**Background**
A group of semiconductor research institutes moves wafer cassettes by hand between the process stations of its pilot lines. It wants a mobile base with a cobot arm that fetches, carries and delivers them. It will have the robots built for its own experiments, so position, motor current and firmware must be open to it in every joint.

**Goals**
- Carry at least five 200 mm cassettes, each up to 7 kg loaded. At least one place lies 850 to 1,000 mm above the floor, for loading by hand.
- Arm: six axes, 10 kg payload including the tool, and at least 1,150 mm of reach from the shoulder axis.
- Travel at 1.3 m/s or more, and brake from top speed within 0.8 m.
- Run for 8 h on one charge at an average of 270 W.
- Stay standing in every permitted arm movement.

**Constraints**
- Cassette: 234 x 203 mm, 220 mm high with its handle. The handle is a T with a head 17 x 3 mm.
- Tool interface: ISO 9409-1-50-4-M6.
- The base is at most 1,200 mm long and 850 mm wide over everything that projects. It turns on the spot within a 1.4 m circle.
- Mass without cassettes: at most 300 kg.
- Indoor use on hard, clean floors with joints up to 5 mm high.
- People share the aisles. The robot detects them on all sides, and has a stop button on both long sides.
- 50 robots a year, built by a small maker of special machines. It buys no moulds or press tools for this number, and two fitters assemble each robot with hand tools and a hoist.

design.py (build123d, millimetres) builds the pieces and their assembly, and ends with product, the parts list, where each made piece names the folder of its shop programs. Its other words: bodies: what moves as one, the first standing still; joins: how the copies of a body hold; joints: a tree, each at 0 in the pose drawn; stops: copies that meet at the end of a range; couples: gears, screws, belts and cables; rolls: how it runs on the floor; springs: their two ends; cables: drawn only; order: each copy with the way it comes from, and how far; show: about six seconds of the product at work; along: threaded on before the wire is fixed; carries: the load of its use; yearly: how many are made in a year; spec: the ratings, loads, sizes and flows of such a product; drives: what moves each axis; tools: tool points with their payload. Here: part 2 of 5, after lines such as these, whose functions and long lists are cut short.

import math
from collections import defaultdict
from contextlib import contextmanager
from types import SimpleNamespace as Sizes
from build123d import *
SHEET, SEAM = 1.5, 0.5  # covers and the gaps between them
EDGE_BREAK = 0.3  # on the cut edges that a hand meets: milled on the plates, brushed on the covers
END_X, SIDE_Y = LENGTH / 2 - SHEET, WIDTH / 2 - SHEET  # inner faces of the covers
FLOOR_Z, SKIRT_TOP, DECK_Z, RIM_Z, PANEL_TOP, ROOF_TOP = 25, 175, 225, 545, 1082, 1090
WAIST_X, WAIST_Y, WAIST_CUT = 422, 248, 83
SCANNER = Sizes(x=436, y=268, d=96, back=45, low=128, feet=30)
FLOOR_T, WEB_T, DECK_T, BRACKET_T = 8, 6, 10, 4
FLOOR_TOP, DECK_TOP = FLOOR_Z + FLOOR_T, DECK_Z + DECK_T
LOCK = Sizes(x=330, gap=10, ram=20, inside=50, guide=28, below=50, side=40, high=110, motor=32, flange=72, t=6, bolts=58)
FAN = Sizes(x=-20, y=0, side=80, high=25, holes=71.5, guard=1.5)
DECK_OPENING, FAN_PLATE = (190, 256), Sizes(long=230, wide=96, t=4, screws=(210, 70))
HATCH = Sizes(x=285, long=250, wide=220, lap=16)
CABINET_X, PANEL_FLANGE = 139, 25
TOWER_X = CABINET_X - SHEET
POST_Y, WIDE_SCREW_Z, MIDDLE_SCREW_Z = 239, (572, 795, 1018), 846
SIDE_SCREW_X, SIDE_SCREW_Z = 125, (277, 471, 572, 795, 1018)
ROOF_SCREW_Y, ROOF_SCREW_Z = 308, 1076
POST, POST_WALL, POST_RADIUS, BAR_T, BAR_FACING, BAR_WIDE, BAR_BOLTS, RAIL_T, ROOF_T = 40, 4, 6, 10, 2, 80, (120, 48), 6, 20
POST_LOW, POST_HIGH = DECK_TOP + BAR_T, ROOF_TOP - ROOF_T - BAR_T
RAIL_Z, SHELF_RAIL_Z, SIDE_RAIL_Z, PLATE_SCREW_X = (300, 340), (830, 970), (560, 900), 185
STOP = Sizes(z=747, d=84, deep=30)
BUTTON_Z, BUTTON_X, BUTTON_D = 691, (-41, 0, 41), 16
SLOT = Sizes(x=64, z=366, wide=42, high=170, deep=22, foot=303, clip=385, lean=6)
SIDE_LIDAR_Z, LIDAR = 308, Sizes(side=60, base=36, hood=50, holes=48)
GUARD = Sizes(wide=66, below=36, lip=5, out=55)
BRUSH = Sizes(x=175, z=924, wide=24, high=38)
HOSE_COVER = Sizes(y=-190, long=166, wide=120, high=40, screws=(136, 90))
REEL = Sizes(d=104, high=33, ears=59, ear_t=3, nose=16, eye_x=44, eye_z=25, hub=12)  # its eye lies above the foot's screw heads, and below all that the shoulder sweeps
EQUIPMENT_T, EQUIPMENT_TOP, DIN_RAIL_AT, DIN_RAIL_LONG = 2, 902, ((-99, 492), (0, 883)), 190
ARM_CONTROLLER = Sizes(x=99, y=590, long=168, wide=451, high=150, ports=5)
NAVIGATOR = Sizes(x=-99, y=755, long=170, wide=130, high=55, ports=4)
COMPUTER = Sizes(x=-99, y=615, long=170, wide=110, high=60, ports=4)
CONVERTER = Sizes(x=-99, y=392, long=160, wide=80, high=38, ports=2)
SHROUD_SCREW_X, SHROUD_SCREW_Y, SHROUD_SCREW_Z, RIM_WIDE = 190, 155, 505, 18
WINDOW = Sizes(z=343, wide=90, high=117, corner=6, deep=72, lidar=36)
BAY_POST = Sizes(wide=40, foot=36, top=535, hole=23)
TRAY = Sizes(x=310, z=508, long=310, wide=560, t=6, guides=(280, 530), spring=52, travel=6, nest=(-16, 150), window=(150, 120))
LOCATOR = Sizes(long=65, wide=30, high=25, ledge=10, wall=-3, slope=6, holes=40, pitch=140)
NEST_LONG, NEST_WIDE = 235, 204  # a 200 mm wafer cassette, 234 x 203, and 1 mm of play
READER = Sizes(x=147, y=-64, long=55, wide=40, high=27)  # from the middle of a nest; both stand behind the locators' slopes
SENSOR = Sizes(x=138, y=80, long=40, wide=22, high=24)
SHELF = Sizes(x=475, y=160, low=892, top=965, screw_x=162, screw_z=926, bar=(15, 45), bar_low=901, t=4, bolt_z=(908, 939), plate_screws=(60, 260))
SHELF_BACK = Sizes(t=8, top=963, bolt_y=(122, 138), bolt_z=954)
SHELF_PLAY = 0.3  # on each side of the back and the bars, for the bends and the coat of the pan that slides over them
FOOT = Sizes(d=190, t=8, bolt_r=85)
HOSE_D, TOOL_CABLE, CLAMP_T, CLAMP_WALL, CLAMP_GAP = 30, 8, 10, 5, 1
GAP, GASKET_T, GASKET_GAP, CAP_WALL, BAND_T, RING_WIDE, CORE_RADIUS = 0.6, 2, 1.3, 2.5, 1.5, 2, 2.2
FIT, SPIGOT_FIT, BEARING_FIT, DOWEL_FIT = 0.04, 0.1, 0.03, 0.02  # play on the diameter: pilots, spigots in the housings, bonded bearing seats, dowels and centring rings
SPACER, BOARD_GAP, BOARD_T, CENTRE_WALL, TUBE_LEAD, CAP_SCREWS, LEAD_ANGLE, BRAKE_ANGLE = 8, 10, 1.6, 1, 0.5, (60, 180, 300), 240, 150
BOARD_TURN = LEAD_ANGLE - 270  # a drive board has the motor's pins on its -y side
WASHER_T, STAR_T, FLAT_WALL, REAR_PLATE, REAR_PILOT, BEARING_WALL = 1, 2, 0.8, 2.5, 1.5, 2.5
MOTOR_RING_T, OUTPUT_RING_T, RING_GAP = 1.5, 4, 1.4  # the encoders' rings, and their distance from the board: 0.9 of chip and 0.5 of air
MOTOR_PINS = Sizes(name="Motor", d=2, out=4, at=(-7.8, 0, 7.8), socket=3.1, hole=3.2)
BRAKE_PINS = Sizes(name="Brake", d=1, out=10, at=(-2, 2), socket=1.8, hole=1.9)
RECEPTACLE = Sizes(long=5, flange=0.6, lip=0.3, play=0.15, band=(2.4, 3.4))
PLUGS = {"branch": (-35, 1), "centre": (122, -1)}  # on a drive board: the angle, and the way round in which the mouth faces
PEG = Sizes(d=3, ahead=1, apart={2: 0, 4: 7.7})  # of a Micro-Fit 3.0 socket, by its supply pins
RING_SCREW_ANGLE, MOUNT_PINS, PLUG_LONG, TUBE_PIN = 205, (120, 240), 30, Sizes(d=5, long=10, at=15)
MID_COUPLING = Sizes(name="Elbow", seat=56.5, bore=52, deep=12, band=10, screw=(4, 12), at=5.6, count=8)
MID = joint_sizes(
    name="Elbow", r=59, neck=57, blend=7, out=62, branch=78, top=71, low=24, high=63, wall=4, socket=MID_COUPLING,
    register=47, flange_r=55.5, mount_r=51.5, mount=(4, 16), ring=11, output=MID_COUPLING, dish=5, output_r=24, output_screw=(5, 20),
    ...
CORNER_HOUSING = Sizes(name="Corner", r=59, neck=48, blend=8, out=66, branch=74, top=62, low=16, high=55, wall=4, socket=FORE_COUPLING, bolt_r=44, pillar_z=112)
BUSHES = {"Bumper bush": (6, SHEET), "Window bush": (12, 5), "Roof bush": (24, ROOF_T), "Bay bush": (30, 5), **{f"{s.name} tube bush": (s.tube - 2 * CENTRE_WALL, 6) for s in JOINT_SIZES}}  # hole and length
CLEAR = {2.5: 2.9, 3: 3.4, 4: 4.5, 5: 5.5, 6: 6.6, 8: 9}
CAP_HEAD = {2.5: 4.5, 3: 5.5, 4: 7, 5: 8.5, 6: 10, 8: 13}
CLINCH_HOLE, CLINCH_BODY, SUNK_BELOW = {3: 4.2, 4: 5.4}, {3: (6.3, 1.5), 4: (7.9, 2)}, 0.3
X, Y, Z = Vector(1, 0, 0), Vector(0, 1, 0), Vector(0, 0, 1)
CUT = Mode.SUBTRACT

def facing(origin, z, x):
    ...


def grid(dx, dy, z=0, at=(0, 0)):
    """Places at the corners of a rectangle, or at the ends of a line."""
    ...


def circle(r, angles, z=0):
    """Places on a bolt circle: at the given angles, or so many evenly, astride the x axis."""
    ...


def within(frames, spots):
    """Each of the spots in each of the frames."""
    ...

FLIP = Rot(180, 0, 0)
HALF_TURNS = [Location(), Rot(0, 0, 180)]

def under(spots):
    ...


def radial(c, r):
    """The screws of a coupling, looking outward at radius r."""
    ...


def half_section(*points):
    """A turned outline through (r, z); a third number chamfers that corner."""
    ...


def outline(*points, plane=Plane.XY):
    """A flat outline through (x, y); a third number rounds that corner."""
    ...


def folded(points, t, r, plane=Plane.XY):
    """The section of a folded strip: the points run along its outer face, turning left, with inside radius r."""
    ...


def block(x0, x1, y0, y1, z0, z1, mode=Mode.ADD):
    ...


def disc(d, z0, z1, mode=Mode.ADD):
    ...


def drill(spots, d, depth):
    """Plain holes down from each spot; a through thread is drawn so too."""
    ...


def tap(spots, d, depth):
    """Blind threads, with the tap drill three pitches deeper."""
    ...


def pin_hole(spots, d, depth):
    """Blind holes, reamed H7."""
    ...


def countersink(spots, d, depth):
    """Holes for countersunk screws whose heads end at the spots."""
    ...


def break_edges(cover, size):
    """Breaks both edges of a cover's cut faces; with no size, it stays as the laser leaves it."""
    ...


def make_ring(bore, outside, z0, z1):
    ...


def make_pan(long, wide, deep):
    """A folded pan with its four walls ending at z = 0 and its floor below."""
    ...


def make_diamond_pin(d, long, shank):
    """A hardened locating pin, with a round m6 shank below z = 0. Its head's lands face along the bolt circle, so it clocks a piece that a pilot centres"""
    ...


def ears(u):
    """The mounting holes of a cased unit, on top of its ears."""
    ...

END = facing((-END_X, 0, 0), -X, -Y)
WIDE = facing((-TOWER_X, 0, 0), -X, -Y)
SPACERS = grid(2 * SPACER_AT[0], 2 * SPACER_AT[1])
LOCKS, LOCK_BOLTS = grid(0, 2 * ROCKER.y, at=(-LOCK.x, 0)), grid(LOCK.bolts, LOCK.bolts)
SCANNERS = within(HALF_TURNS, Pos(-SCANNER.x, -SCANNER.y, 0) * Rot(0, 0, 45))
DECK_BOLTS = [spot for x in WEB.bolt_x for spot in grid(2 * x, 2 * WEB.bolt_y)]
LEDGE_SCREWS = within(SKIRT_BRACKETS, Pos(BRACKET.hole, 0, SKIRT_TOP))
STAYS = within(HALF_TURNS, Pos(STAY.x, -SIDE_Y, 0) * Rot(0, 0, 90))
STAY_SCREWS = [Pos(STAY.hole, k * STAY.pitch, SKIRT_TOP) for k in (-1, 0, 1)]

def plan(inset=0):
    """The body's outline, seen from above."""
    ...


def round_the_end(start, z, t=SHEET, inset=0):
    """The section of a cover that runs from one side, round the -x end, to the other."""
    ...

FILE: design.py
def make_ledge(edge=EDGE_BREAK):
    """The shelf of the scanner slot, between skirts and waist. It is open at two corners, where a scanner slides out once the end skirt is off."""
    x, y, cut = WAIST_X - 8, WAIST_Y - 3, WAIST_CUT
    side, back = SCANNER.d / 2 + 3, SCANNER.back + 3
    with BuildPart() as ledge:
        with BuildSketch():
            add(plan(SHEET + 0.2))
            add(outline((-x, -y + cut), (-x + cut, -y), (x, -y), (x, y - cut), (x - cut, y), (-x, y)), mode=CUT)
            with Locations(*SCANNERS):
                add(outline((-3 * side, -side), (back, -side, 4), (back, side, 4), (-3 * side, side)), mode=CUT)
        extrude(amount=SHEET)
        break_edges(ledge, edge)
        drill(within(Pos(0, 0, SHEET - SKIRT_TOP), LEDGE_SCREWS + within(STAYS, STAY_SCREWS)), CLEAR[4], SHEET)
    return ledge.part


def make_waist():
    """Half of the slot's back wall, from one scanner to the other."""
    x, y, cut = WAIST_X, WAIST_Y, WAIST_CUT
    with BuildPart() as waist:
        extrude(folded([(x - cut, y), (-x, y), (-x, cut - y), (cut - x - 2.5, 2.5 - y)], SHEET, SHEET), DECK_Z - SKIRT_TOP - SEAM)
    return waist.part


# ================================================================ deck, tower and cabinet
TOWER_BARS = grid(0, 2 * POST_Y)
TOWER_BOLTS = within(TOWER_BARS, grid(*BAR_BOLTS))
BAY_POSTS = within(HALF_TURNS, [Pos(-SHROUD_SCREW_X, -SIDE_Y, 0) * Rot(0, 0, 90), Pos(-SHROUD_SCREW_X, SIDE_Y, 0) * Rot(0, 0, -90), *grid(0, 2 * SHROUD_SCREW_Y, at=(-END_X, 0))])
BAY_POST_BOLTS = grid(0, 20, at=(BAY_POST.hole, 0))
TRAY_GUIDES = grid(*TRAY.guides)
FAN_SCREWS = grid(FAN.holes, FAN.holes, at=(FAN.x, FAN.y))
HATCHES, HATCH_SCREWS = grid(2 * HATCH.x, 0), grid(HATCH.long - 50, HATCH.wide + HATCH.lap)
FOOT_BOLTS, FOOT_PINS = circle(FOOT.bolt_r, 4), circle(FOOT.bolt_r, (0, 180))
COVER_SCREWS = grid(*HOSE_COVER.screws)
WIDE_SCREWS = [spot for z in WIDE_SCREW_Z for spot in grid(2 * POST_Y, 0, SHEET, (0, z))] + [Pos(0, MIDDLE_SCREW_Z, SHEET)]
ROOF_SCREWS = grid(2 * ROOF_SCREW_Y, 0, SHEET, (0, ROOF_SCREW_Z))
SIDE_SCREWS = [spot for z in SIDE_SCREW_Z for spot in grid(2 * SIDE_SCREW_X, 0, SHEET, (0, z))]
FLANGE_NUTS = [facing((-SIDE_SCREW_X, way * (SIDE_Y - SHEET), z), -way * Y, X) for way in (-1, 1) for z in SIDE_SCREW_Z]
SHELF_FRAME_Y = SHELF.y - SHEET - SHELF_PLAY
SHELF_BAR_Y = SHELF_FRAME_Y - SHELF.bar[0] / 2
SHELF_BOLTS = [spot for z in SHELF.bolt_z for spot in grid(2 * SHELF_BAR_Y, 0, at=(0, z))]
BACK_BOLTS = [spot for y in SHELF_BACK.bolt_y for spot in grid(2 * y, 0, at=(0, SHELF_BACK.bolt_z))]
PLATE_SCREWS = [grid(2 * PLATE_SCREW_X, 0, at=(0, z)) for z in (sum(RAIL_Z) / 2, MIDDLE_SCREW_Z)]
DIN_SCREWS = [spot for at in DIN_RAIL_AT for spot in grid(DIN_RAIL_LONG - 16, 0, at=at)]
UNITS = {"Arm controller": ARM_CONTROLLER, "Navigation controller": NAVIGATOR, "Vision computer": COMPUTER, "Converter": CONVERTER}
EQUIPMENT_NUTS = [Pos(u.x, u.y, -2) * spot for u in UNITS.values() for spot in ears(u)] + DIN_SCREWS
PLATE_NUTS = sum(PLATE_SCREWS, [])
BAY_HOLE, HOSE_HOLE = WIDE * Pos(0, DECK_TOP + 35, SHEET), Pos(0, HOSE_COVER.y, 0)
REEL_EARS, REEL_EYE = circle(REEL.ears, (135, 315)), facing((REEL.eye_x, HOSE_COVER.wide / 2, REEL.eye_z), Y, X)
SLOTS = grid(2 * SLOT.x, 0, at=(0, SLOT.z))
GUARD_SCREWS = grid(LIDAR.holes, 0, at=(0, -LIDAR.holes / 2))


def make_deck():
    """Closes the chassis and carries all above it. Its middle opening passes the cables, and a wheel drive that is drawn in off its rocker"""
    with BuildPart() as deck:
        extrude(plan(SHEET + SEAM), -DECK_T)
        with BuildSketch():
            with Locations(*HATCHES):
                RectangleRounded(HATCH.long, HATCH.wide, 30)
            RectangleRounded(*DECK_OPENING, 12)
        extrude(amount=-DECK_T, mode=CUT)
        drill(DECK_BOLTS, CLEAR[6], DECK_T)
        countersink(SPACERS, 8, DECK_T)
        countersink(under(within(within(HALF_TURNS, Pos(-TRAY.x, 0, -DECK_T)), TRAY_GUIDES)), 6, DECK_T)
        drill(TOWER_BOLTS, 8, DECK_T)
        drill(LOCKS, LOCK.guide + 1, DECK_T)
        drill(within(BAY_POSTS, BAY_POST_BOLTS) + within(LOCKS, LOCK_BOLTS), 5, DECK_T)
        drill(grid(*FAN_PLATE.screws) + within(HATCHES, HATCH_SCREWS), 4, DECK_T)
    return deck.part


def make_hatch_cover():
    """Shuts the power parts off from the bay"""
    with BuildPart() as cover:
        with BuildSketch():
            RectangleRounded(HATCH.long + 2 * HATCH.lap, HATCH.wide + 2 * HATCH.lap, 20)
        extrude(amount=SHEET)
        drill(within(Pos(0, 0, SHEET), HATCH_SCREWS), CLEAR[4], SHEET)
    return cover.part


def make_fan_plate():
    """Carries the fan across the deck's opening"""
    with BuildPart() as plate:
        with BuildSketch():
            RectangleRounded(FAN_PLATE.long, FAN_PLATE.wide, 5)
            with Locations((FAN.x, FAN.y)):
                Circle(FAN.side / 2 - 2, mode=CUT)
        extrude(amount=-FAN_PLATE.t)
        drill(FAN_SCREWS, 4, FAN_PLATE.t)
        drill(grid(*FAN_PLATE.screws), CLEAR[4], FAN_PLATE.t)
    return plate.part


def make_fan():
    with BuildPart() as fan:
        with BuildSketch():
            RectangleRounded(FAN.side, FAN.side, 5)
            Circle(FAN.side / 2 - 2, mode=CUT)
            Circle(17)
            with PolarLocations(27, 7):
                Rectangle(25, 4, rotation=25)
        extrude(amount=FAN.high)
        drill(grid(FAN.holes, FAN.holes, FAN.high), CLEAR[4], FAN.high)
    return fan.part


def make_fan_guard():
    with BuildPart() as guard:
        with BuildSketch():
            RectangleRounded(FAN.side, FAN.side, 5)
            for r in (38, 31, 24):
                Circle(r, mode=CUT)
                Circle(r - 5.5)
            with PolarLocations(0, 2, 0, 180):
                Rectangle(FAN.side, 2)
        extrude(amount=FAN.guard)
        drill(grid(FAN.holes, FAN.holes, FAN.guard), CLEAR[4], FAN.guard)
    return guard.part


def make_box_tube(long, holes, d):
    """A length of the tower's square tube, with holes in its -x wall"""
    with BuildPart() as tube:
        with BuildSketch():
            RectangleRounded(POST, POST, POST_RADIUS)
            RectangleRounded(POST - 2 * POST_WALL, POST - 2 * POST_WALL, POST_RADIUS - POST_WALL, mode=CUT)
        extrude(amount=long)
        drill([facing((-POST / 2, 0, z), -X, Y) for z in holes], d, POST_WALL)
    return tube.part


def make_tower_post():
    return make_box_tube(POST_HIGH - POST_LOW, [z - POST_LOW for z in WIDE_SCREW_Z], 4)


def make_tower_rail():
    """Its hole lets the air out while it is welded and stoved."""
    return make_box_tube(2 * (TOWER_X - POST), [TOWER_X - POST], 4.5)


def tower_bar_blank():
    """As cut and welded on, with stock on its seat."""
    with BuildPart() as blank:
        block(-TOWER_X, TOWER_X, -BAR_WIDE / 2, BAR_WIDE / 2, 0, BAR_T + BAR_FACING)
    return blank.part


def make_tower_bar():
    """Foot and head of a pair of posts, which stand on z = 0; its other side is the faced seat"""
    with BuildPart() as bar:
        add(tower_bar_blank())
        split(bisect_by=Plane.XY.offset(BAR_T), keep=Keep.BOTTOM)
        drill(grid(*BAR_BOLTS, BAR_T), CLEAR[8], BAR_T)
    return bar.part


def make_low_rail():
    with BuildPart() as rail:
        block(-POST_Y + POST / 2, POST_Y - POST / 2, *RAIL_Z, -RAIL_T, 0)
        countersink(PLATE_SCREWS[0], 4, RAIL_T)
    return rail.part


def make_shelf_rail():
    """Stiffens the tower and takes a shelf's bolts"""
    with BuildPart() as rail:
        block(-POST_Y + POST / 2, POST_Y - POST / 2, *SHELF_RAIL_Z, -RAIL_T, 0)
        with BuildSketch():
            with Locations((0, 905)):
                RectangleRounded(240, 60, 20)
            with Locations((BRUSH.x + 2, BRUSH.z)):
                RectangleRounded(BRUSH.wide + 6, BRUSH.high + 6, 4)
        extrude(amount=-RAIL_T, mode=CUT)
        drill(BACK_BOLTS, 6, RAIL_T)
        countersink(PLATE_SCREWS[1], 4, RAIL_T)
        drill([Pos(0, MIDDLE_SCREW_Z, 0)], 4, RAIL_T)
    return rail.part


def make_equipment_plate():
    """Carries the controls inside the cabinet"""
    with BuildPart() as plate:
        block(BAR_WIDE / 2 + 2 - POST_Y, POST_Y - BAR_WIDE / 2 - 2, RAIL_Z[0], EQUIPMENT_TOP, -EQUIPMENT_T, 0)
        drill(EQUIPMENT_NUTS + PLATE_NUTS, CLINCH_HOLE[4], EQUIPMENT_T)
    return plate.part


def make_din_rail():
    """Top-hat rail to EN 60715, 35 x 7.5."""
    half = [(13.5, 0), (13.5, 6.5), (17.5, 6.5), (17.5, 7.5), (12.5, 7.5), (12.5, 1)]
    with BuildPart() as rail:
        extrude(outline(*half, *[(-y, z) for y, z in half[::-1]], plane=Plane.YZ), DIN_RAIL_LONG / 2, both=True)
        drill(grid(DIN_RAIL_LONG - 16, 0, 1), CLEAR[4], 1)
    return rail.part


def make_rail_unit(u):
    """A bought unit that clips on the DIN rail, with a terminal strip at each end."""
    wide, high = u.wide, u.high
    with BuildPart() as unit:
        block(-wide / 2, wide / 2, -45, 45, 4, high)
        block(-wide / 2, wide / 2, -17.5, 17.5, 6.5, 7.5, CUT)
        block(-wide / 2, wide / 2, -15.5, 15.5, 4, 6.5, CUT)
        with Locations(*grid(0, 78)):
            block(-wide / 2, wide / 2, -6, 6, high - 15, high, CUT)
    return unit.part


def make_roof():
    """The cabinet's lid and the arm's mounting plate."""
    with BuildPart() as roof:
        with BuildSketch():
            RectangleRounded(2 * TOWER_X, 2 * (SIDE_Y - SHEET - SEAM), 4)
        extrude(amount=-ROOF_T)
        drill([Location()], 50, ROOF_T)
        drill([HOSE_HOLE], *BUSHES["Roof bush"])
        drill(FOOT_BOLTS, 8, ROOF_T)
        pin_hole(FOOT_PINS, 8, 10.5)
        tap(within(HOSE_HOLE, COVER_SCREWS + REEL_EARS) + within(HALF_TURNS, within(WIDE * Pos(0, -ROOF_TOP, -SHEET), ROOF_SCREWS)), 4, 10)
        tap(under(within(Pos(0, 0, -ROOF_T), TOWER_BOLTS)), 8, 12.5)
    return roof.part


def make_hose_cover():
    """The low box on the roof, over the tool cable's reel."""
    c = HOSE_COVER
    with BuildPart() as cover:
        with BuildSketch():
            RectangleRounded(c.long, c.wide, 15)
        extrude(amount=c.high)
        fillet(cover.edges().group_by(Axis.Z)[-1], 3)
        with BuildSketch():
            RectangleRounded(c.long - 6, c.wide - 6, 12)
            with Locations(*COVER_SCREWS):
                Circle(7, mode=CUT)
        extrude(amount=c.high - 3, mode=CUT)
        drill(within(Pos(0, 0, c.high), COVER_SCREWS), 8.5, c.high - 4)
        drill(within(Pos(0, 0, 4), COVER_SCREWS), CLEAR[4], 4)
        block(REEL.eye_x - REEL.nose / 2 - SEAM, REEL.eye_x + REEL.nose / 2 + SEAM, 0, c.wide / 2, 0, REEL.high + SEAM, CUT)  # for the reel's nose
    return cover.part


def make_cable_reel():
    """The cable is gripped in its hub and leaves by the flared eye in its nose. Its drum and spring are inside"""
    r = TOOL_CABLE / 2
    with BuildPart() as reel:
        disc(REEL.d, 0, REEL.high)
        block(REEL.eye_x - REEL.nose / 2, REEL.eye_x + REEL.nose / 2, 0, HOSE_COVER.wide / 2, 0, REEL.high)
        with Locations(*REEL_EARS):
            disc(11, 0, REEL.ear_t)
            block(-10, 0, -5.5, 5.5, 0, REEL.ear_t)
        drill(within(Pos(0, 0, REEL.ear_t), REEL_EARS), CLEAR[4], REEL.ear_t)
        revolve(half_section((0, 0), (14, 0), (14, 2), (r, 2), (r, REEL.hub), (0, REEL.hub)), Axis.Z, mode=CUT)
        with Locations(REEL_EYE):
            add(Solid.revolve(half_section((0, -REEL.hub), (r + 0.5, -REEL.hub), (r + 0.5, -6), (r + 1.2, -2), (r + 3, 0), (0, 0)), 360, Axis.Z), mode=CUT)
    return reel.part


def make_wide_panel(edge=EDGE_BREAK):
    """The cabinet's face toward a bay; its flanges take the side panels."""
    x, y = CABINET_X, SIDE_Y
    with BuildPart() as panel:
        extrude(folded([(PANEL_FLANGE - x, y), (-x, y), (-x, -y), (PANEL_FLANGE - x, -y)], SHEET, SHEET, Plane.XY.offset(DECK_TOP)), PANEL_TOP - DECK_TOP)
        with Locations(WIDE * Pos(BRUSH.x, BRUSH.z, 0)):
            block(-BRUSH.wide / 2, BRUSH.wide / 2, -BRUSH.high / 2, BRUSH.high / 2, -1, 3, CUT)
        break_edges(panel, edge)
        drill(within(WIDE, WIDE_SCREWS + ROOF_SCREWS), CLEAR[4], SHEET)
        drill(within(WIDE * Pos(0, 0, SHEET), BACK_BOLTS), CLEAR[6], SHEET)
        drill([BAY_HOLE], BUSHES["Bay bush"][0], SHEET)  # the bay's cables
        drill(FLANGE_NUTS, CLINCH_HOLE[4], SHEET)
    return panel.part


def make_brush_plate():
    x, y = BRUSH.wide / 2, BRUSH.high / 2
    with BuildPart() as plate:
        block(-x - 2.5, x + 2.5, -y - 2.5, y + 2.5, 0, 1.5)
        block(-x + 0.1, x - 0.1, -y + 3, y - 3, -6, 0)
        with Locations(*HALF_TURNS):  # two sprung legs, barbed behind the panel
            add(Solid.extrude(outline((y - 1.2, 0), (y - 1.2, -9), (y - 0.4, -9), (y + 0.5, -3), (y + 0.5, -SHEET), (y, -SHEET), (y, 0), plane=Plane.YZ.offset(-5)), X * 10))
    return plate.part


def make_side_panel(edge=EDGE_BREAK):
    with BuildPart() as panel:
        block(-CABINET_X, CABINET_X, DECK_Z, PANEL_TOP, 0, SHEET)
        with BuildSketch():
            with Locations(*SLOTS):
                RectangleRounded(SLOT.wide, SLOT.high, 2)
            with Locations((0, STOP.z)):
                Circle(STOP.d / 2)
            with Locations(*[(x, BUTTON_Z) for x in BUTTON_X]):
                Circle(BUTTON_D / 2 + 0.15)
            with Locations((0, SIDE_LIDAR_Z)):
                Circle(LIDAR.side / 2 - 0.5)
        extrude(amount=SHEET, mode=CUT)
        break_edges(panel, edge)
        drill(SIDE_SCREWS, CLEAR[4], SHEET)
        drill(within(Pos(0, SIDE_LIDAR_Z, SHEET), GUARD_SCREWS), CLEAR[3], SHEET)
    return panel.part


def make_stop_well():
    """The recess of the stop button, with a 22 mm hole to IEC 60947-5-1."""
    r, deep = STOP.d / 2, STOP.deep
    with BuildPart() as well:
        revolve(half_section((11.2, -deep - 3), (r - 1, -deep - 3, 1), (r - 1, -2.5), (r + 2, -2.5), (r + 2, 0), (r - 0.4, 0), (r - 0.4, SHEET), (r - 4, SHEET, 1), (r - 4, -deep), (11.2, -deep)), Axis.Z)
    return well.part


def make_stop_collar():
    """Guards the button above and below, and is open at the sides for the fingers."""
    with BuildPart() as collar:
        revolve(half_section((11.1, 0), (30, 0), (37, 26), (35, 26), (28.5, 2), (11.1, 2)), Axis.Z)
        extrude(outline((-26, 27), (-16, 6, 6), (16, 6, 6), (26, 27), plane=Plane.YZ), STOP.d / 2, both=True, mode=CUT)
    return collar.part


def make_stop_button():
    with BuildPart() as button:
        revolve(half_section((0, -20), (11, -20), (11, 0), (15, 0), (15, 14), (22, 14, 1), (22, 24, 3), (12, 27), (0, 28)), Axis.Z)
    return button.part


def make_panel_switch(key):
    r = BUTTON_D / 2
    with BuildPart() as switch:
        revolve(half_section((0, -28), (r, -28), (r, 0), (r + 2, 0), (r + 2, 2.5, 1), (r - 2, 2.5), (r - 2, 1), (r - 3, 1), (r - 3, 2.5), (0, 2.5)), Axis.Z)
        if key:
            block(-2, 2, -11, 6, 1, 16)
    return switch.part


ANTENNA_FOOT = Pos(0, SLOT.foot - SLOT.z, SHEET - SLOT.deep)
ANTENNA_ROD = ANTENNA_FOOT * Pos(0, 0, 9) * Rot(SLOT.lean - 90, 0, 0)
CLIP_AT, CLIP_SCREWS, CLIP_HIGH = Pos(0, SLOT.clip - SLOT.z, SHEET - SLOT.deep), grid(26, 0), 17


def make_antenna_pocket():
    with BuildPart() as pocket:
        add(make_pan(SLOT.wide + 2 * SHEET, SLOT.high + 2 * SHEET, SLOT.deep))
        drill([ANTENNA_FOOT], 6.5, SHEET)
        drill(within(CLIP_AT, CLIP_SCREWS), CLINCH_HOLE[3], SHEET)
    return pocket.part


def make_antenna():
    with BuildPart() as antenna:
        with Locations(ANTENNA_FOOT):
            disc(6, -9, 0)
            disc(14, 0, 17)
        with Locations(ANTENNA_ROD):
            add(Solid.revolve(half_section((0, 0), (5.5, 0), (5.5, 134, 2), (0, 134)), 360, Axis.Z))
    return antenna.part


def make_antenna_clip():
    """The saddle in which the rod lies."""
    with BuildPart() as clip:
        with Locations(CLIP_AT):
            block(-18, 18, -7, 7, 0, CLIP_HIGH)
        with Locations(ANTENNA_ROD):
            disc(11.4, 0, 134, CUT)
        drill(within(CLIP_AT * Pos(0, 0, CLIP_HIGH), CLIP_SCREWS), CLEAR[3], CLIP_HIGH)
    return clip.part


def make_lidar():
    """A small scanner: its hood stands on z = 0, its base lies below."""
    half = LIDAR.side / 2
    with BuildPart() as lidar:
        block(-half, half, -half, half, -LIDAR.base, 0)
        fillet(lidar.edges().filter_by(Axis.Z), 4)
        revolve(half_section((0, 0), (half - 1, 0), (half - 1, 14), (half - 4, LIDAR.hood, 3), (0, LIDAR.hood)), Axis.Z)
        drill(GUARD_SCREWS, CLEAR[3], LIDAR.base)
        drill(under(grid(40, 0, -LIDAR.base)), 3, 8)
    return lidar.part


def make_lidar_guard():
    """Shields the side scanner from below and from the front."""
    r = GUARD.wide / 2
    with BuildPart() as guard:
        with BuildSketch():
            add(outline((-r, -GUARD.below, 2), (r, -GUARD.below, 2), (r, 0), (-r, 0)))
            Circle(r)
        extrude(amount=GUARD.out)
        room = GUARD.out - 4
        disc(LIDAR.side - 1, 0, room, CUT)
        block(-r, r, -GUARD.lip, r, 0, room, CUT)
        drill(under(GUARD_SCREWS), 4, 9)  # for heat-set inserts
    return guard.part


# ================================================================ bays and shelves
SHROUD_SCREWS = within(BAY_POSTS[:4], facing((-SHEET, 0, SHROUD_SCREW_Z), -X, Y))
WINDOW_AT = END * Pos(0, WINDOW.z, 0)
END_LIDAR = facing((0, WINDOW.high / 2, -WINDOW.lidar), -Y, X)  # the ceiling of the window's pocket
WINDOW_HOLE = Pos(0, WINDOW.high / 2 - 20, -WINDOW.deep) * FLIP
LOCATOR_SCREWS = grid(LOCATOR.holes, 0, at=(0, 6))
SHELF_INSIDE = SHELF.x - SHEET
SHELF_ROOT = CABINET_X + SHELF_BACK.t
SHELF_BAR_LONG = SHELF_INSIDE - SHELF.bar[0] - SHELF_ROOT
SHELF_MIDDLE = -(SHELF_INSIDE + CABINET_X) / 2
SHELF_PLATE_SCREWS = [Pos(-SHELF_ROOT - x, y, 0) for x in SHELF.plate_screws for y in (-SHELF_BAR_Y, SHELF_BAR_Y)] + grid(0, 200, at=(SHELF.bar[0] / 2 - SHELF_INSIDE, 0))
SHELF_COVER_SCREWS = [facing((-SHELF.screw_x, way * SHELF.y, SHELF.screw_z), way * Y, X) for way in (-1, 1)] + [facing((-SHELF.x, 0, SHELF.screw_z), -X, Y)]
# Two locators at each side of a nest and one at each end, with their ledges inward
LOCATORS = within(HALF_TURNS, [*grid(LOCATOR.pitch, 0, at=(0, -NEST_WIDE / 2 - LOCATOR.wall)), Pos(-NEST_LONG / 2 - LOCATOR.wall, 0, 0) * Rot(0, 0, -90)])
NESTS = grid(0, 2 * TRAY.nest[1], at=(TRAY.nest[0], 0))


def behind_nests(u):
    return within(NESTS, Pos(u.x, u.y, 0) * Rot(0, 0, 90))


def make_shroud(edge=EDGE_BREAK):
    with BuildPart() as shroud:
        extrude(round_the_end(CABINET_X + SEAM, DECK_Z), RIM_Z - DECK_Z)
        with BuildSketch(Plane(WINDOW_AT)):
            RectangleRounded(WINDOW.wide, WINDOW.high, WINDOW.corner)
        extrude(amount=SHEET, mode=CUT)
        break_edges(shroud, edge)
        drill(SHROUD_SCREWS, CLEAR[4], SHEET)
    return shroud.part


def make_shroud_rim():
    with BuildPart() as rim:
        extrude(round_the_end(CABINET_X + SEAM, 0, RIM_WIDE, SHEET), SHEET)
    return rim.part


def make_window_pocket():
    with BuildPart() as pocket:
        add(make_pan(WINDOW.wide + 2 * SHEET, WINDOW.high + 2 * SHEET, WINDOW.deep))
        drill(within(END_LIDAR, grid(40, 0)), CLEAR[3], SHEET)
        drill([WINDOW_HOLE], BUSHES["Window bush"][0], SHEET)
    return pocket.part


def make_bay_post():
    with BuildPart() as post:
        extrude(folded([(0, BAY_POST.top), (0, DECK_TOP), (BAY_POST.foot, DECK_TOP)], BRACKET_T, BRACKET_T, Plane.XZ), BAY_POST.wide / 2, both=True)
        drill([facing((0, 0, SHROUD_SCREW_Z), -X, Y)], 4, BRACKET_T)
        drill(within(Pos(0, 0, DECK_TOP + BRACKET_T), BAY_POST_BOLTS), CLEAR[5], BRACKET_T)
    return post.part


def make_tray():
    """Floats on four springs, so that the carrier rides softly"""
    with BuildPart() as tray:
        with BuildSketch():
            RectangleRounded(TRAY.long, TRAY.wide, 15)
            with Locations(*NESTS):
                RectangleRounded(*TRAY.window, 25, mode=CUT)
        extrude(amount=-TRAY.t)
        drill(TRAY_GUIDES, 12, TRAY.t)
        drill(within(within(NESTS, LOCATORS), LOCATOR_SCREWS) + [Pos(0, 0, -2) * spot for u in (READER, SENSOR) for spot in within(behind_nests(u), ears(u))], 4, TRAY.t)
    return tray.part


def make_tray_bush():
    low = TRAY.travel - TRAY.t - TRAY.spring
    with BuildPart() as bush:
        revolve(half_section((4.25, low), (6.02, low, 0.5), (6.02, 0), (8, 0), (8, 2), (4.25, 2)), Axis.Z)
    return bush.part


GUIDE_LONG = TRAY.spring + TRAY.t + 2


def make_guide_screw():
    with BuildPart() as screw:
        revolve(half_section((0, -11), (3, -11, 0.5), (3, 0), (4, 0), (4, GUIDE_LONG), (6.5, GUIDE_LONG), (6.5, GUIDE_LONG + 5.5, 0.5), (0, GUIDE_LONG + 5.5)), Axis.Z)
        with BuildSketch(Plane.XY.offset(GUIDE_LONG + 5.5)):
            RegularPolygon(2, 6, major_radius=False)
        extrude(amount=-3.3, mode=CUT)
    return screw.part


TRAY_SPRING = Sizes(wire=2, outer=17, coils=9, free=54.5)


def make_tray_spring():
    return make_ring(TRAY_SPRING.outer - 2 * TRAY_SPRING.wire, TRAY_SPRING.outer, 0, TRAY.spring)


def make_locator():
    """The carrier slides down the slope and stands on the ledge."""
    y, high, ledge, wall, slope = LOCATOR.wide / 2, LOCATOR.high, LOCATOR.ledge, LOCATOR.wall, LOCATOR.slope
    with BuildPart() as locator:
        extrude(outline((-y, 0), (y, 0), (y, ledge), (wall, ledge), (wall, high - slope), (wall - slope, high), (-y, high), plane=Plane.YZ), LOCATOR.long / 2, both=True)
        countersink(within(Pos(0, 0, ledge), LOCATOR_SCREWS), 4, ledge)
    return locator.part


def make_shelf_back():
    """Joins the shelf's bars; its bolts lie above the shelf plate, and are driven from outside"""
    y, t = SHELF_FRAME_Y, SHELF_BACK.t
    with BuildPart() as back:
        block(-y, y, SHELF.bar_low - SHELF.t, SHELF_BACK.top, 0, t)
        countersink(under(SHELF_BOLTS), 5, t)
        drill(within(Pos(0, 0, t), BACK_BOLTS), CLEAR[6], t)
    return back.part


def make_shelf_bar():
    """Stands out from the cabinet along -x, bolted through its end"""
    wide, high = SHELF.bar
    with BuildPart() as bar:
        block(-SHELF_BAR_LONG, 0, -wide / 2, wide / 2, 0, high)
        tap([facing((0, 0, z - SHELF.bar_low), X, Y) for z in SHELF.bolt_z], 5, 13.5)
        tap(under([Pos(-x, 0, 0) for x in SHELF.plate_screws]), 4, 9.5)
        drill([facing((SHELF_ROOT - SHELF.screw_x, wide / 2, SHELF.screw_z - SHELF.bar_low), Y, X)], 4, wide)
    return bar.part


def make_shelf_front():
    wide, high = SHELF.bar
    with BuildPart() as bar:
        block(-wide / 2, wide / 2, SHEET - SHELF.y + 2, SHELF.y - SHEET - 2, 0, high)
        tap(under(grid(0, 200)), 4, 9.5)
        drill([facing((wide / 2, 0, SHELF.screw_z - SHELF.bar_low), X, Y)], 4, wide)
    return bar.part


def make_shelf_plate():
    y = SHELF.y - SHEET - SEAM
    with BuildPart() as plate:
        extrude(outline((SEAM - SHELF_INSIDE, -y, 3), (-SHELF_ROOT - SEAM, -y), (-SHELF_ROOT - SEAM, y), (SEAM - SHELF_INSIDE, y, 3)), -SHELF.t)
        countersink(under(within(Pos(0, 0, -SHELF.t), SHELF_PLATE_SCREWS)), 4, SHELF.t)
        drill(within(Pos(SHELF_MIDDLE, 0, 0), within(LOCATORS, LOCATOR_SCREWS)), 4, SHELF.t)
    return plate.part


def make_shelf_cover(edge=EDGE_BREAK):
    """A pan with three walls; the side walls close its corners."""
    x, y, low, top, bend, back = SHELF.x, SHELF.y, SHELF.low, SHELF.top, 2 * SHEET, -CABINET_X - SEAM
    with BuildPart() as cover:
        extrude(folded([(-y, top), (-y, low), (y, low), (y, top)], SHEET, SHEET, Plane.YZ.offset(bend - x)), back + x - bend)
        extrude(folded([(-x, top), (-x, low), (-x + 20, low)], SHEET, SHEET, Plane.XZ), y - bend, both=True)
        with Locations(*grid(0, 2 * y - SHEET)):
            block(-x, bend - x, -SHEET / 2, SHEET / 2, low + bend + 2, top)
        block(-x, SHEET - x, -y + SHEET + SEAM, y - SHEET - SEAM, low + bend + 2, top)
        break_edges(cover, edge)
        drill(SHELF_COVER_SCREWS, CLEAR[4], SHEET)
    return cover.part


# ================================================================ arm
def branch_socket(s):
    """The face of a housing's branch, z outward."""
    return facing((s.branch, 0, s.out), X, Z)


def cap_seam(s, lift=0, slant=1):
    """The slanted plane in which the cap meets the housing."""
    rise = (s.high - s.low) * slant
    return Plane((0, 0, s.out + (s.low + s.high) / 2 + lift), x_dir=(2 * s.r, 0, rise), z_dir=(-rise, 0, 2 * s.r))


def cut_socket(c, face, outside):
    """Bores a coupling's socket under the face, turns the seat of its band, and countersinks its screws."""
    seat = c.band + RING_WIDE
    with Locations(face):
        add(Solid.revolve(half_section((0, -c.deep), (c.bore, -c.deep), (c.bore, -0.4), (c.bore + 0.4, 0), (c.bore + 0.4, 1), (0, 1)), 360, Axis.Z), mode=CUT)
        add(Solid.revolve(half_section((c.seat, -seat), (outside, -seat), (outside, 1), (c.seat, 1)), 360, Axis.Z), mode=CUT)
    countersink(within(face, radial(c, c.seat - SUNK_BELOW)), c.screw[0], c.seat - c.bore + 0.5)


def tap_spigot(c):
    tap(radial(c, c.bore - SPIGOT_FIT / 2), c.screw[0], c.screw[1] - (c.seat - c.bore) + 1.3)


def housing_skin(s, stock=0):
    """Barrel and branch with the blend between them, before the ends are cut."""
    with BuildPart() as skin:
        with Locations((0, 0, s.out)):
            Cylinder(s.r, 4 * s.r, rotation=(0, 0, 180))
            Cylinder(s.neck, s.branch + stock, rotation=(0, 90, 0), align=(Align.CENTER, Align.CENTER, Align.MIN))
        fillet(skin.edges().filter_by(GeomType.BSPLINE), s.blend)
    return skin.part


def cored(r, floor, mouth):
    """A cored bore, rounded at its floor."""
    return Solid.revolve(outline((0, floor), (r, floor, CORE_RADIUS), (r, mouth), (0, mouth), plane=Plane.XZ), 360, Axis.Z)


def housing_room(s):
    """The cored room of a housing, up to the rings at its two machined mouths."""
    c = s.socket
    floor = MID_COUPLING.deep + 4 if s is CORNER_HOUSING else s.seat + s.ring
    with BuildPart() as room:
        with Locations(branch_socket(s)):
            add(cored(s.neck - s.wall, -c.deep - 4, -s.branch))
        disc(2 * s.r - 1, -1, floor, CUT)
        with Locations(branch_socket(s)):
            disc(2 * c.bore - 7, -c.deep - 5, 25)
        with Locations(Rot(0, 0, 180)):
            add(cored(s.r - s.wall, floor, s.out + s.top + 25))
    return room.part


def make_housing(s):
    """A joint's cast tee: the drive goes in from below, the next link into the branch."""
    with BuildPart() as housing:
        add(housing_skin(s))
        split(bisect_by=Plane.XY.offset(0 if s is CORNER_HOUSING else GAP))
        split(bisect_by=cap_seam(s), keep=Keep.BOTTOM)
        add(housing_room(s), mode=CUT)
        cut_socket(s.socket, branch_socket(s), s.neck + 6)
        if s is CORNER_HOUSING:
            disc(2 * MID_COUPLING.bore - 7, 0, MID_COUPLING.deep + 5, CUT)
            cut_socket(MID_COUPLING, FLIP, s.r + 6)
        else:
            revolve(half_section((0, 0), (s.flange_r + 0.2, 0), (s.flange_r + 0.2, s.seat), (s.register + 0.5, s.seat), (s.register, s.seat + 0.5), (s.register, s.seat + s.ring + 1), (0, s.seat + s.ring + 1)), Axis.Z, mode=CUT)
            drill(under(circle(s.mount_r, 6, s.seat)), s.mount[0], s.ring)
            pin_hole(under(circle(s.mount_r, MOUNT_PINS, s.seat)), s.dowel.d, s.dowel.mount / 2 + 0.5)
    return housing.part


CAP_CROWN = ((0, 1, 1), (0.3, 0.72, 0.99), (0.6, 0.42, 0.965), (0.84, 0.15, 0.925), (0.955, 0.035, 0.87), (1, 0, 0.79))  # share of the rise, of the slant, of the radius

def cap_crown(s, wall):
    start = -1 if wall else GASKET_GAP / cap_seam(s).z_dir.Z
    rise = s.top - wall - (s.low + s.high) / 2 - start
    planes = [(cap_seam(s, start + rise * lift, slant), (s.r - wall) * size) for lift, slant, size in CAP_CROWN]
    return Solid.make_loft([Wire([Edge.make_ellipse(r / plane.z_dir.Z + 0.01, r, plane)]) for plane, r in planes])


def make_cap(s):
    """The blue cap, a wedge that is deepest away from the branch, on three sunk screws."""
    top = s.out + s.top
    with BuildPart() as cap:
        add(cap_crown(s, 0))
        add(cap_crown(s, CAP_WALL), mode=CUT)
        with Locations(*circle(s.bolt_r, CAP_SCREWS)):
            disc(9.6, s.pillar_z, top - 1.2)
        drill(circle(s.bolt_r, CAP_SCREWS, top), 6.4, top - s.pillar_z - 3)
        drill(circle(s.bolt_r, CAP_SCREWS, s.pillar_z + 3), CLEAR[3], 3)
    return cap.part


def make_gasket(s):
    """Foam, drawn at its free thickness; the cap squeezes it by a third."""
    stretch = 1 / cap_seam(s).z_dir.Z
    with BuildPart() as gasket:
        with BuildSketch():
            Ellipse(s.r * stretch, s.r)
            Ellipse((s.r - s.wall) * stretch, s.r - s.wall, mode=CUT)
        extrude(amount=GASKET_T)
    return gasket.part


def make_band(c):
    return make_ring(2 * c.seat, 2 * (c.seat + BAND_T), -c.band, 0)


def make_band_ring(c):
    return make_ring(2 * c.seat + SPIGOT_FIT, 2 * (c.seat + BAND_T) + 0.4, -c.band - RING_WIDE, -c.band)


def gear_pin(s, z):
    """Pilots centre the circular spline and the motor case. One diamond pin in the gear case clocks both, and shares the torque with the screws."""
    return Pos(s.bolt_r, 0, z)


def make_gear_pin(s):
    return make_diamond_pin(s.dowel.d, s.dowel.gear, (s.dowel.gear - s.spline) / 2)


def make_output_pin(s):
    return make_diamond_pin(s.dowel.d, s.dowel.mount, s.dowel.mount / 2)


def output_pin(s):
    return Pos(s.output_r, 0, s.bearing_z[0] - 1)


def make_output_flange(s):
    """Turns with the bearing's inner ring; its rim is the spigot for the next link"""
    c, hub, pilot, bore = s.output, s.bearing_z[0] - 1, s.bearing[0] - FIT / 2, (s.tube + FIT) / 2
    r, rim, web = c.bore - SPIGOT_FIT / 2, c.bore - c.screw[1] - 2, s.dish - c.deep
    with BuildPart() as flange:
        revolve(half_section((bore, web, 0.5), (rim, web), (rim, -c.deep), (r, -c.deep, 0.5), (r, 0), (s.bearing[1] - 1, 0), (s.bearing[1] - 1, hub), (pilot, hub), (pilot, hub + 5, 0.4), (bore, hub + 5)), Axis.Z)
        drill(circle(s.output_r, s.bolts, hub), CLEAR[s.output_screw[0]], hub - web)
        pin_hole([output_pin(s)], s.dowel.d, s.dowel.mount / 2 + 0.5)
        tap_spigot(c)
        if s is MID:
            drill(circle(CORNER_HOUSING.bolt_r, CAP_SCREWS), 3, c.deep)
    return flange.part


def make_centring_ring(s):
    """Centres the flexspline on the output bearing while its screws are tightened, and is the centre tube's second seat"""
    bore, r, low, top = (s.tube + FIT) / 2, s.bearing[0] - DOWEL_FIT / 2, s.bearing_z[0] + 4.5, s.gear_low + s.boss
    with BuildPart() as ring:
        revolve(half_section((bore, low, 0.5), (r, low, 0.3), (r, top, 0.5), (bore, top)), Axis.Z)
    return ring.part


def make_centre_tube(s):
    """Takes the cable through the joint and the output's angle back to the board. It is hardened, and ground to h6 and Ra 0.4 for its three seats and the seal's lip"""
    r, low = s.tube / 2, s.dish - s.output.deep
    with BuildPart() as tube:
        revolve(half_section((r - CENTRE_WALL, low), (r, low, TUBE_LEAD), (r, s.tube_top, TUBE_LEAD), (r - CENTRE_WALL, s.tube_top)), Axis.Z)
    return tube.part


def make_output_bearing(s, inner):
    """Crossed roller bearing with mounting holes"""
    (bore, race, r), (low, top) = s.bearing, s.bearing_z
    middle, way = (low + top) / 2, -0.03 if inner else 0.03
    raceway = [(race + way, middle - 2), (race + way + 2, middle), (race + way, middle + 2)]
    with BuildPart() as ring:
        if inner:
            revolve(half_section((bore, low - 1), (race + way, low - 1), *raceway, (race + way, top + 1), (bore, top + 1)), Axis.Z)
            drill(circle(s.output_r, s.bolts, top + 1), s.output_screw[0], top - low + 2)
            drill(circle(s.cup_bolt_r, s.bolts, top + 1), s.cup_bolt[0], top - low + 2)
            pin_hole(under([output_pin(s)]), s.dowel.d, s.dowel.mount / 2 + 0.5)
        else:
            revolve(half_section((r, low, 0.3), (race + way, low), *raceway, (race + way, top), (r, top, 0.3)), Axis.Z)
            drill(circle(s.bolt_r, s.bolts, top), CLEAR[s.bolt[0]], top - low)
    return ring.part


O_RING, O_GROOVE = 1.5, (1.2, 2.1)  # cord; depth and width of its groove


def make_gear_case(s):
    """Holds the output bearing and the circular spline in line, and fixes the drive in the housing"""
    r, back, top, lip = s.register - SPIGOT_FIT / 2, s.bearing_z[1], s.gear_top - s.spline, s.bearing_z[1] - 3
    groove = [(r, s.seat + 3), (s.register - O_GROOVE[0], s.seat + 3), (s.register - O_GROOVE[0], s.seat + 3 + O_GROOVE[1]), (r, s.seat + 3 + O_GROOVE[1])]
    with BuildPart() as case:
        revolve(half_section((s.pilot + FIT / 2, back), (s.bearing[2] + FIT / 2, back), (s.bearing[2] + FIT / 2, lip, 0.3), (s.flange_r, lip), (s.flange_r, s.seat), (r, s.seat), *groove, (r, top, 0.5), (s.pilot + FIT / 2, top, 0.3)), Axis.Z)
        drill(circle(s.bolt_r, s.bolts, top), CLEAR[s.bolt[0]], top - back)
        drill(under(circle(s.mount_r, 6, lip)), CLEAR[s.mount[0]], s.seat - lip)
        drill(under(circle(s.mount_r, MOUNT_PINS, lip)), s.dowel.d + DOWEL_FIT, s.seat - lip)
        pin_hole([gear_pin(s, top)], s.dowel.d, (s.dowel.gear - s.spline) / 2 + 0.5)
    return case.part


def make_o_ring(s):
    with BuildPart() as ring:
        Torus(s.register - O_GROOVE[0] + O_RING / 2, O_RING / 2)
    return ring.part


def make_circular_spline(s):
    """Its two faces are set with liquid gasket; the teeth of the set are left plain"""
    low, top, teeth = s.gear_top - s.spline, s.gear_top, s.cup_r + 0.6
    with BuildPart() as spline:
        revolve(half_section((teeth, low - 2), (s.pilot, low - 2), (s.pilot, low), (s.gear_r, low), (s.gear_r, top), (s.pilot, top), (s.pilot, top + 2), (teeth, top + 2)), Axis.Z)
        drill(circle(s.bolt_r, s.bolts, top), CLEAR[s.bolt[0]], s.spline)
        drill([gear_pin(s, top)], s.dowel.d, s.spline)
    return spline.part


def make_flexspline(s):
    low, top, r, boss = s.gear_low, s.gear_top, s.cup_r, s.cup_bolt_r + CAP_HEAD[s.cup_bolt[0]] / 2 + 0.5
    with BuildPart() as cup:
        revolve(half_section((s.bearing[0], low), (boss, low), (boss, low + 1), (r, low + 1), (r, top - s.spline), (r + 0.5, top - s.spline), (r + 0.5, top), (r - 0.6, top),
                             (r - 0.6, low + 1.6), (boss, low + 1.6), (boss, low + s.boss), (s.bearing[0], low + s.boss)), Axis.Z)
        drill(circle(s.cup_bolt_r, s.bolts, low + s.boss), CLEAR[s.cup_bolt[0]], s.boss)
    return cup.part


def make_wave_generator(s):
    with BuildPart() as cam:
        add(make_ring(s.ball[1], 2 * s.cup_r - 1.3, s.gear_top - s.wave, s.gear_top))
        disc(2 * s.shaft_flange[0] + 1, s.hub_z, s.gear_top, CUT)
        drill(circle(s.wave_r, 3, s.gear_top), CLEAR[3], s.wave)
    return cam.part


def winding_room(s):
    """The groove round the front bearing in which the stator's winding lies."""
    return make_ring(s.ball[2] + 2 * BEARING_WALL, 2 * s.stator_r + FIT - 1.6, s.stator_z - 1, s.stack_z - 1)


def make_motor_case(s):
    """Holds the lip seal, the front bearing and the stator; its threads are blind, so that none passes a seal"""
    low, top, r = s.gear_top, s.case_top, s.gear_r
    ball, stator = (s.ball[2] + BEARING_FIT) / 2, s.stator_r + FIT / 2
    wall, shoulder, seal = s.stack_z - 1, s.stack_z, s.seal[1] / 2
    with BuildPart() as case:
        revolve(half_section((s.pilot + FIT / 2, low, 0.3), (r, low), (r, top, 0.5), (stator, top, 0.5), (stator, shoulder), (stator - 0.8, shoulder), (stator - 0.8, wall),
                             (ball, wall, 0.3), (ball, s.front_z), (ball - 1.5, s.front_z), (ball - 1.5, s.front_z - 1), (seal, s.front_z - 1), (seal, s.seal_z, 0.3), (s.pilot + FIT / 2, s.seal_z)), Axis.Z)
        tap(under(circle(s.bolt_r, s.bolts, low)), s.bolt[0], s.bearing_z[0] + s.bolt[1] - low + 1.5)
        tap(circle(s.bolt_r, CAP_SCREWS, top), 3, 8.5)
        pin_hole(under([gear_pin(s, low)]), s.dowel.d, (s.dowel.gear - s.spline) / 2 + 0.5)
        add(winding_room(s), mode=CUT)
    return case.part


NOSE, TUBE_SEAL_T = 2, 3  # the rotor shaft's pilot and the tube's seal share the wave generator's bore


def make_tube_seal(s):
    """Sits in the wave generator; its lip runs on the centre tube, and keeps the grease out of the shaft"""
    bore, r, top = s.tube / 2, s.ball[1] / 2 + 0.1, s.hub_z - NOSE
    low = top - TUBE_SEAL_T
    with BuildPart() as seal:
        revolve(half_section((bore, top - 0.8), (bore + 1, low), (r, low), (r, top), (r - 1, top), (r - 1, low + 1), (bore, top - 0.2)), Axis.Z)
    return seal.part


def make_lip_seal(s):
    (bore, outside), z = s.seal, s.seal_z
    with BuildPart() as seal:
        revolve(half_section((bore / 2, z + 1), (bore / 2 + 1.5, z + 3), (outside / 2 - 1, z + 3), (outside / 2 - 1, z), (outside / 2 + 0.1, z), (outside / 2 + 0.1, z + 4), (bore / 2 + 1, z + 4), (bore / 2, z + 2)), Axis.Z)
    return seal.part


def make_ball_bearing(s, inner):
    _, bore, outside, wide = s.ball
    race = bore + 0.32 * (outside - bore)
    return make_ring(bore, race, 0, wide) if inner else make_ring(race + 0.4, outside, 0, wide)


def make_stator(s):
    z, r, bore = s.stator_z, s.stator_r, s.rotor_r + 0.5
    low, top, end = z + s.winding, z + s.winding + s.stack, z + 2 * s.winding + s.stack
    with BuildPart() as stator:
        revolve(half_section((bore + 1, z, 1), (r - 1.5, z, 1), (r - 1.5, low), (r, low), (r, top), (r - 1.5, top), (r - 1.5, end, 1), (bore + 1, end, 1), (bore + 1, top), (bore, top), (bore, low), (bore + 1, low)), Axis.Z)
    return stator.part


def make_rotor(s):
    """The magnets on a sleeve that also spaces the two bearings."""
    bore, low = s.ball[1] + FIT, s.stack_z
    with BuildPart() as rotor:
        disc(s.seal[0], low - 1, s.rear_z)
        disc(2 * s.rotor_r, low, low + s.stack)
        disc(bore, low - 1, s.rear_z, CUT)
    return rotor.part


def make_rotor_shaft(s):
    """Hollow; from the front: pilot and flange of the wave generator, seal land, bearings and rotor, brake, the groove of its circlip (DIN 471), and encoder"""
    d, (flange, t), low, bore = (s.ball[1] + 0.01) / 2, s.shaft_flange, s.hub_z, s.shaft_bore / 2
    seat, neck, wall = s.star_z - WASHER_T, s.clip.d / 2, s.clip_z + s.clip.t
    groove = [(neck, s.clip_z - 0.1), (s.clip.groove / 2, s.clip_z - 0.1), (s.clip.groove / 2, wall), (neck, wall)]
    with BuildPart() as shaft:
        revolve(half_section((bore, low - NOSE), (d - FIT / 2, low - NOSE, 0.4), (d - FIT / 2, low), (flange, low), (flange, low + t), (s.seal[0] / 2, low + t), (s.seal[0] / 2, s.front_z, 0.3), (d, s.front_z),
                             (d, seat, 0.1), (neck, seat), *groove, (neck, s.shaft_top, 0.2), (bore, s.shaft_top)), Axis.Z)
        drill(circle(s.wave_r, 3, low + t), 3, t)
        with Locations(*HALF_TURNS):  # the wall stays shut under the flats, so no grease in the bore gets to the brake
            block(-d, d, s.flat, d, seat, s.shaft_top, CUT)
    return shaft.part


def brake_place(s):
    return Rot(0, 0, BRAKE_ANGLE) * Pos(s.brake_r, 0, s.rear_top)


def lead_place(s):
    return Rot(0, 0, LEAD_ANGLE) * Pos(s.brake_r, 0, s.rear_top)


def pin_row(pins):
    return [Pos(pins.out, y, 0) for y in pins.at]


BRAKE_SCREWS, BRAKE_HOLE, BRAKE_FOOT, BRAKE_FACE, LEAD_HOLE = grid(0, 16), 2.7, 2, 2.5, 5.5  # the fine clearance of an M2.5 holds the pins to 0.1


def make_rear_flange(s):
    """Holds the rear bearing, the brake's solenoid, the motor's header and the board"""
    pilot, ball, top, low = s.stator_r - FIT / 2, (s.ball[2] + BEARING_FIT) / 2, s.rear_top, s.case_top - REAR_PILOT
    boss = s.ball[2] / 2 + BEARING_WALL
    with BuildPart() as flange:
        revolve(half_section((ball, s.rear_z, 0.3), (boss, s.rear_z, 0.3), (boss, low), (pilot, low, 0.4), (pilot, s.case_top), (s.gear_r, s.case_top), (s.gear_r, top, 0.3), (ball - 1.5, top), (ball - 1.5, top - 0.7), (ball, top - 0.7)), Axis.Z)
        drill(circle(s.bolt_r, CAP_SCREWS, top), CLEAR[3], REAR_PLATE)
        drill([lead_place(s)], LEAD_HOLE, top - low)
        drill(within([brake_place(s), lead_place(s)], BRAKE_SCREWS), 2.5, top - low)
    return flange.part


def make_brake_washer(s):
    """The brake star slips between two of these; the shaft's two flats drive them"""
    with BuildPart() as washer:
        disc(s.spring.d + 0.6, -WASHER_T, 0)
        with BuildSketch():
            Circle(s.clip.d / 2 + 0.1)
            Rectangle(2 * s.clip.d, 2 * (s.flat + 0.1), mode=Mode.INTERSECT)
        extrude(amount=-WASHER_T, mode=CUT)
    return washer.part


def make_brake_star(s):
    """The solenoid's pin drops between its spokes, whose tips pass 1 mm from the pin's guide. It slips in a stop from speed"""
    tip = s.brake_r - BRAKE_FACE - 1
    with BuildPart() as star:
        with BuildSketch():
            Circle(s.spring.d / 2 + 0.3)
            with PolarLocations(tip / 2, 4, BRAKE_ANGLE + 45):
                RectangleRounded(tip, round(0.3 * tip), 1)
            Circle(s.clip.d / 2 + 0.1, mode=CUT)
        extrude(amount=STAR_T)
    return star.part


def make_brake_spring(s):
    """A disc spring between the upper washer and the circlip, drawn a little into the washer that it presses on"""
    bore, r, t, high = s.clip.d / 2 + 0.2, s.spring.d / 2, s.spring.t, s.spring.fitted
    with BuildPart() as spring:
        revolve(half_section((bore, high - t), (r, -0.2), (r, t - 0.2), (bore, high)), Axis.Z)
    return spring.part


def make_circlip(s):
    """DIN 471; it takes the brake spring's force into the shaft"""
    r = s.clip.groove / 2
    with BuildPart() as clip:
        with BuildSketch():
            Circle(r + 2.4)
            with Locations(*grid(0, 5.4, at=(r + 1.4, 0))):
                Circle(2)
                Circle(0.85, mode=CUT)
            Circle(r, mode=CUT)
            Rectangle(2 * r, 2, align=(Align.MIN, Align.CENTER), mode=CUT)
        extrude(amount=s.clip.t)
    return clip.part


def make_motor_encoder(s):
    """Its two fine tracks of poles face a chip under the board; their field dies away within 2 mm, so neither chip reads the other's ring"""
    return make_ring(s.clip.d + FIT, s.code_d, -MOTOR_RING_T, 0)


def encoder_screw(s, r):
    """On the line of the output encoder's set screw, at r from the axis."""
    return facing((r, 0, -OUTPUT_RING_T / 2), X, Y)


def make_output_encoder(s):
    """A set screw holds it, so that its gap can be set and the board under it comes off"""
    with BuildPart() as ring:
        add(make_ring(s.tube + FIT, s.code_d, -OUTPUT_RING_T, 0))
        drill([encoder_screw(s, s.code_d / 2)], 2.5, s.code_d / 2)
    return ring.part


def add_pins(pins, root):
    """Pointed plug pins, which end flush with the tops of their receptacles."""
    r, top = pins.d / 2, BOARD_GAP + RECEPTACLE.long
    with Locations(*pin_row(pins)):
        add(Solid.revolve(half_section((0, root), (r, root), (r, top, r / 2), (0, top)), 360, Axis.Z))


def make_receptacle(pins):
    """Goes into the board from below, where its funnel finds the pin. Its sprung fingers are drawn as a band that grips the pin"""
    r, bore, grip, (low, high), c = pins.socket / 2, pins.d / 2 + RECEPTACLE.play, (pins.d - FIT) / 2, RECEPTACLE.band, RECEPTACLE
    with BuildPart() as receptacle:
        revolve(half_section((r, -c.flange), (r + c.lip, -c.flange), (r + c.lip, 0), (r, 0), (r, c.long), (bore, c.long), (bore, high), (grip, high), (grip, low), (bore, low - 1), (bore, 0)), Axis.Z)
    return receptacle.part


def make_solenoid():
    """x runs outward. Without current its spring sends a hardened 4 mm pin 4 mm out of its steel guide, between the star's spokes; it is drawn in one piece, powered"""
    with BuildPart() as solenoid:
        block(-BRAKE_FACE, 14, -4.5, 4.5, 0, 6.5)
        block(-BRAKE_FACE, 3, -10.5, 10.5, 0, BRAKE_FOOT)
        with Locations(facing((0, 0, 2.5), -X, Y)):
            disc(4, 0, BRAKE_FACE + 0.2)
        add_pins(BRAKE_PINS, 6.5)
        drill(within(Pos(0, 0, BRAKE_FOOT), BRAKE_SCREWS), BRAKE_HOLE, BRAKE_FOOT)
    return solenoid.part


def make_motor_header():
    """The motor's wires come up through its spigot and end in three pins, onto which the board plugs; x runs outward"""
    with BuildPart() as header:
        block(-BRAKE_FACE, MOTOR_PINS.out + 2, -10.5, 10.5, 0, BRAKE_FOOT)
        block(-BRAKE_FACE, MOTOR_PINS.out, -4, 4, 0, 5)
        block(MOTOR_PINS.out - 1.5, MOTOR_PINS.out + 2, -10.5, 10.5, 0, 7)
        add(make_ring(4, LEAD_HOLE - SPIGOT_FIT, -REAR_PLATE - REAR_PILOT, 0))
        add_pins(MOTOR_PINS, 7)
        drill(within(Pos(0, 0, BRAKE_FOOT), BRAKE_SCREWS), BRAKE_HOLE, BRAKE_FOOT)
    return header.part


PIN_ROWS = ((lead_place, MOTOR_PINS), (brake_place, BRAKE_PINS))


def board_sockets(s, place, pins):
    """Where a row of pins meets the top of the drive board, in the board's own frame."""
    return within(Rot(0, 0, -BOARD_TURN) * Pos(0, 0, BOARD_T - s.rear_top) * place(s), pin_row(pins))


def board_plugs(s):
    """Where the harness's two sockets stand, in the board's own frame."""
    return [Rot(0, 0, angle - BOARD_TURN) * Pos(s.board.plugs, way * PEG.ahead, BOARD_T) for angle, way in PLUGS.values()]


def make_drive_board(s):
    """The harness passes its flat."""
    with BuildPart() as board:
        add(make_ring(s.tube + 2, 2 * s.board.r, 0, BOARD_T))
        with Locations(Rot(0, 0, -BOARD_TURN)):
            block(s.board.flat, s.board.r + 1, -s.board.r, s.board.r, 0, BOARD_T, CUT)
        drill(circle(s.bolt_r, [angle - BOARD_TURN for angle in CAP_SCREWS], BOARD_T), 3.2, BOARD_T)
        for place, pins in PIN_ROWS:
            drill(board_sockets(s, place, pins), pins.hole, BOARD_T)
        for spot, pins in zip(board_plugs(s), s.board.pins):
            drill(within(spot, grid(PEG.apart[pins], 0)), PEG.d, BOARD_T)
    return board.part
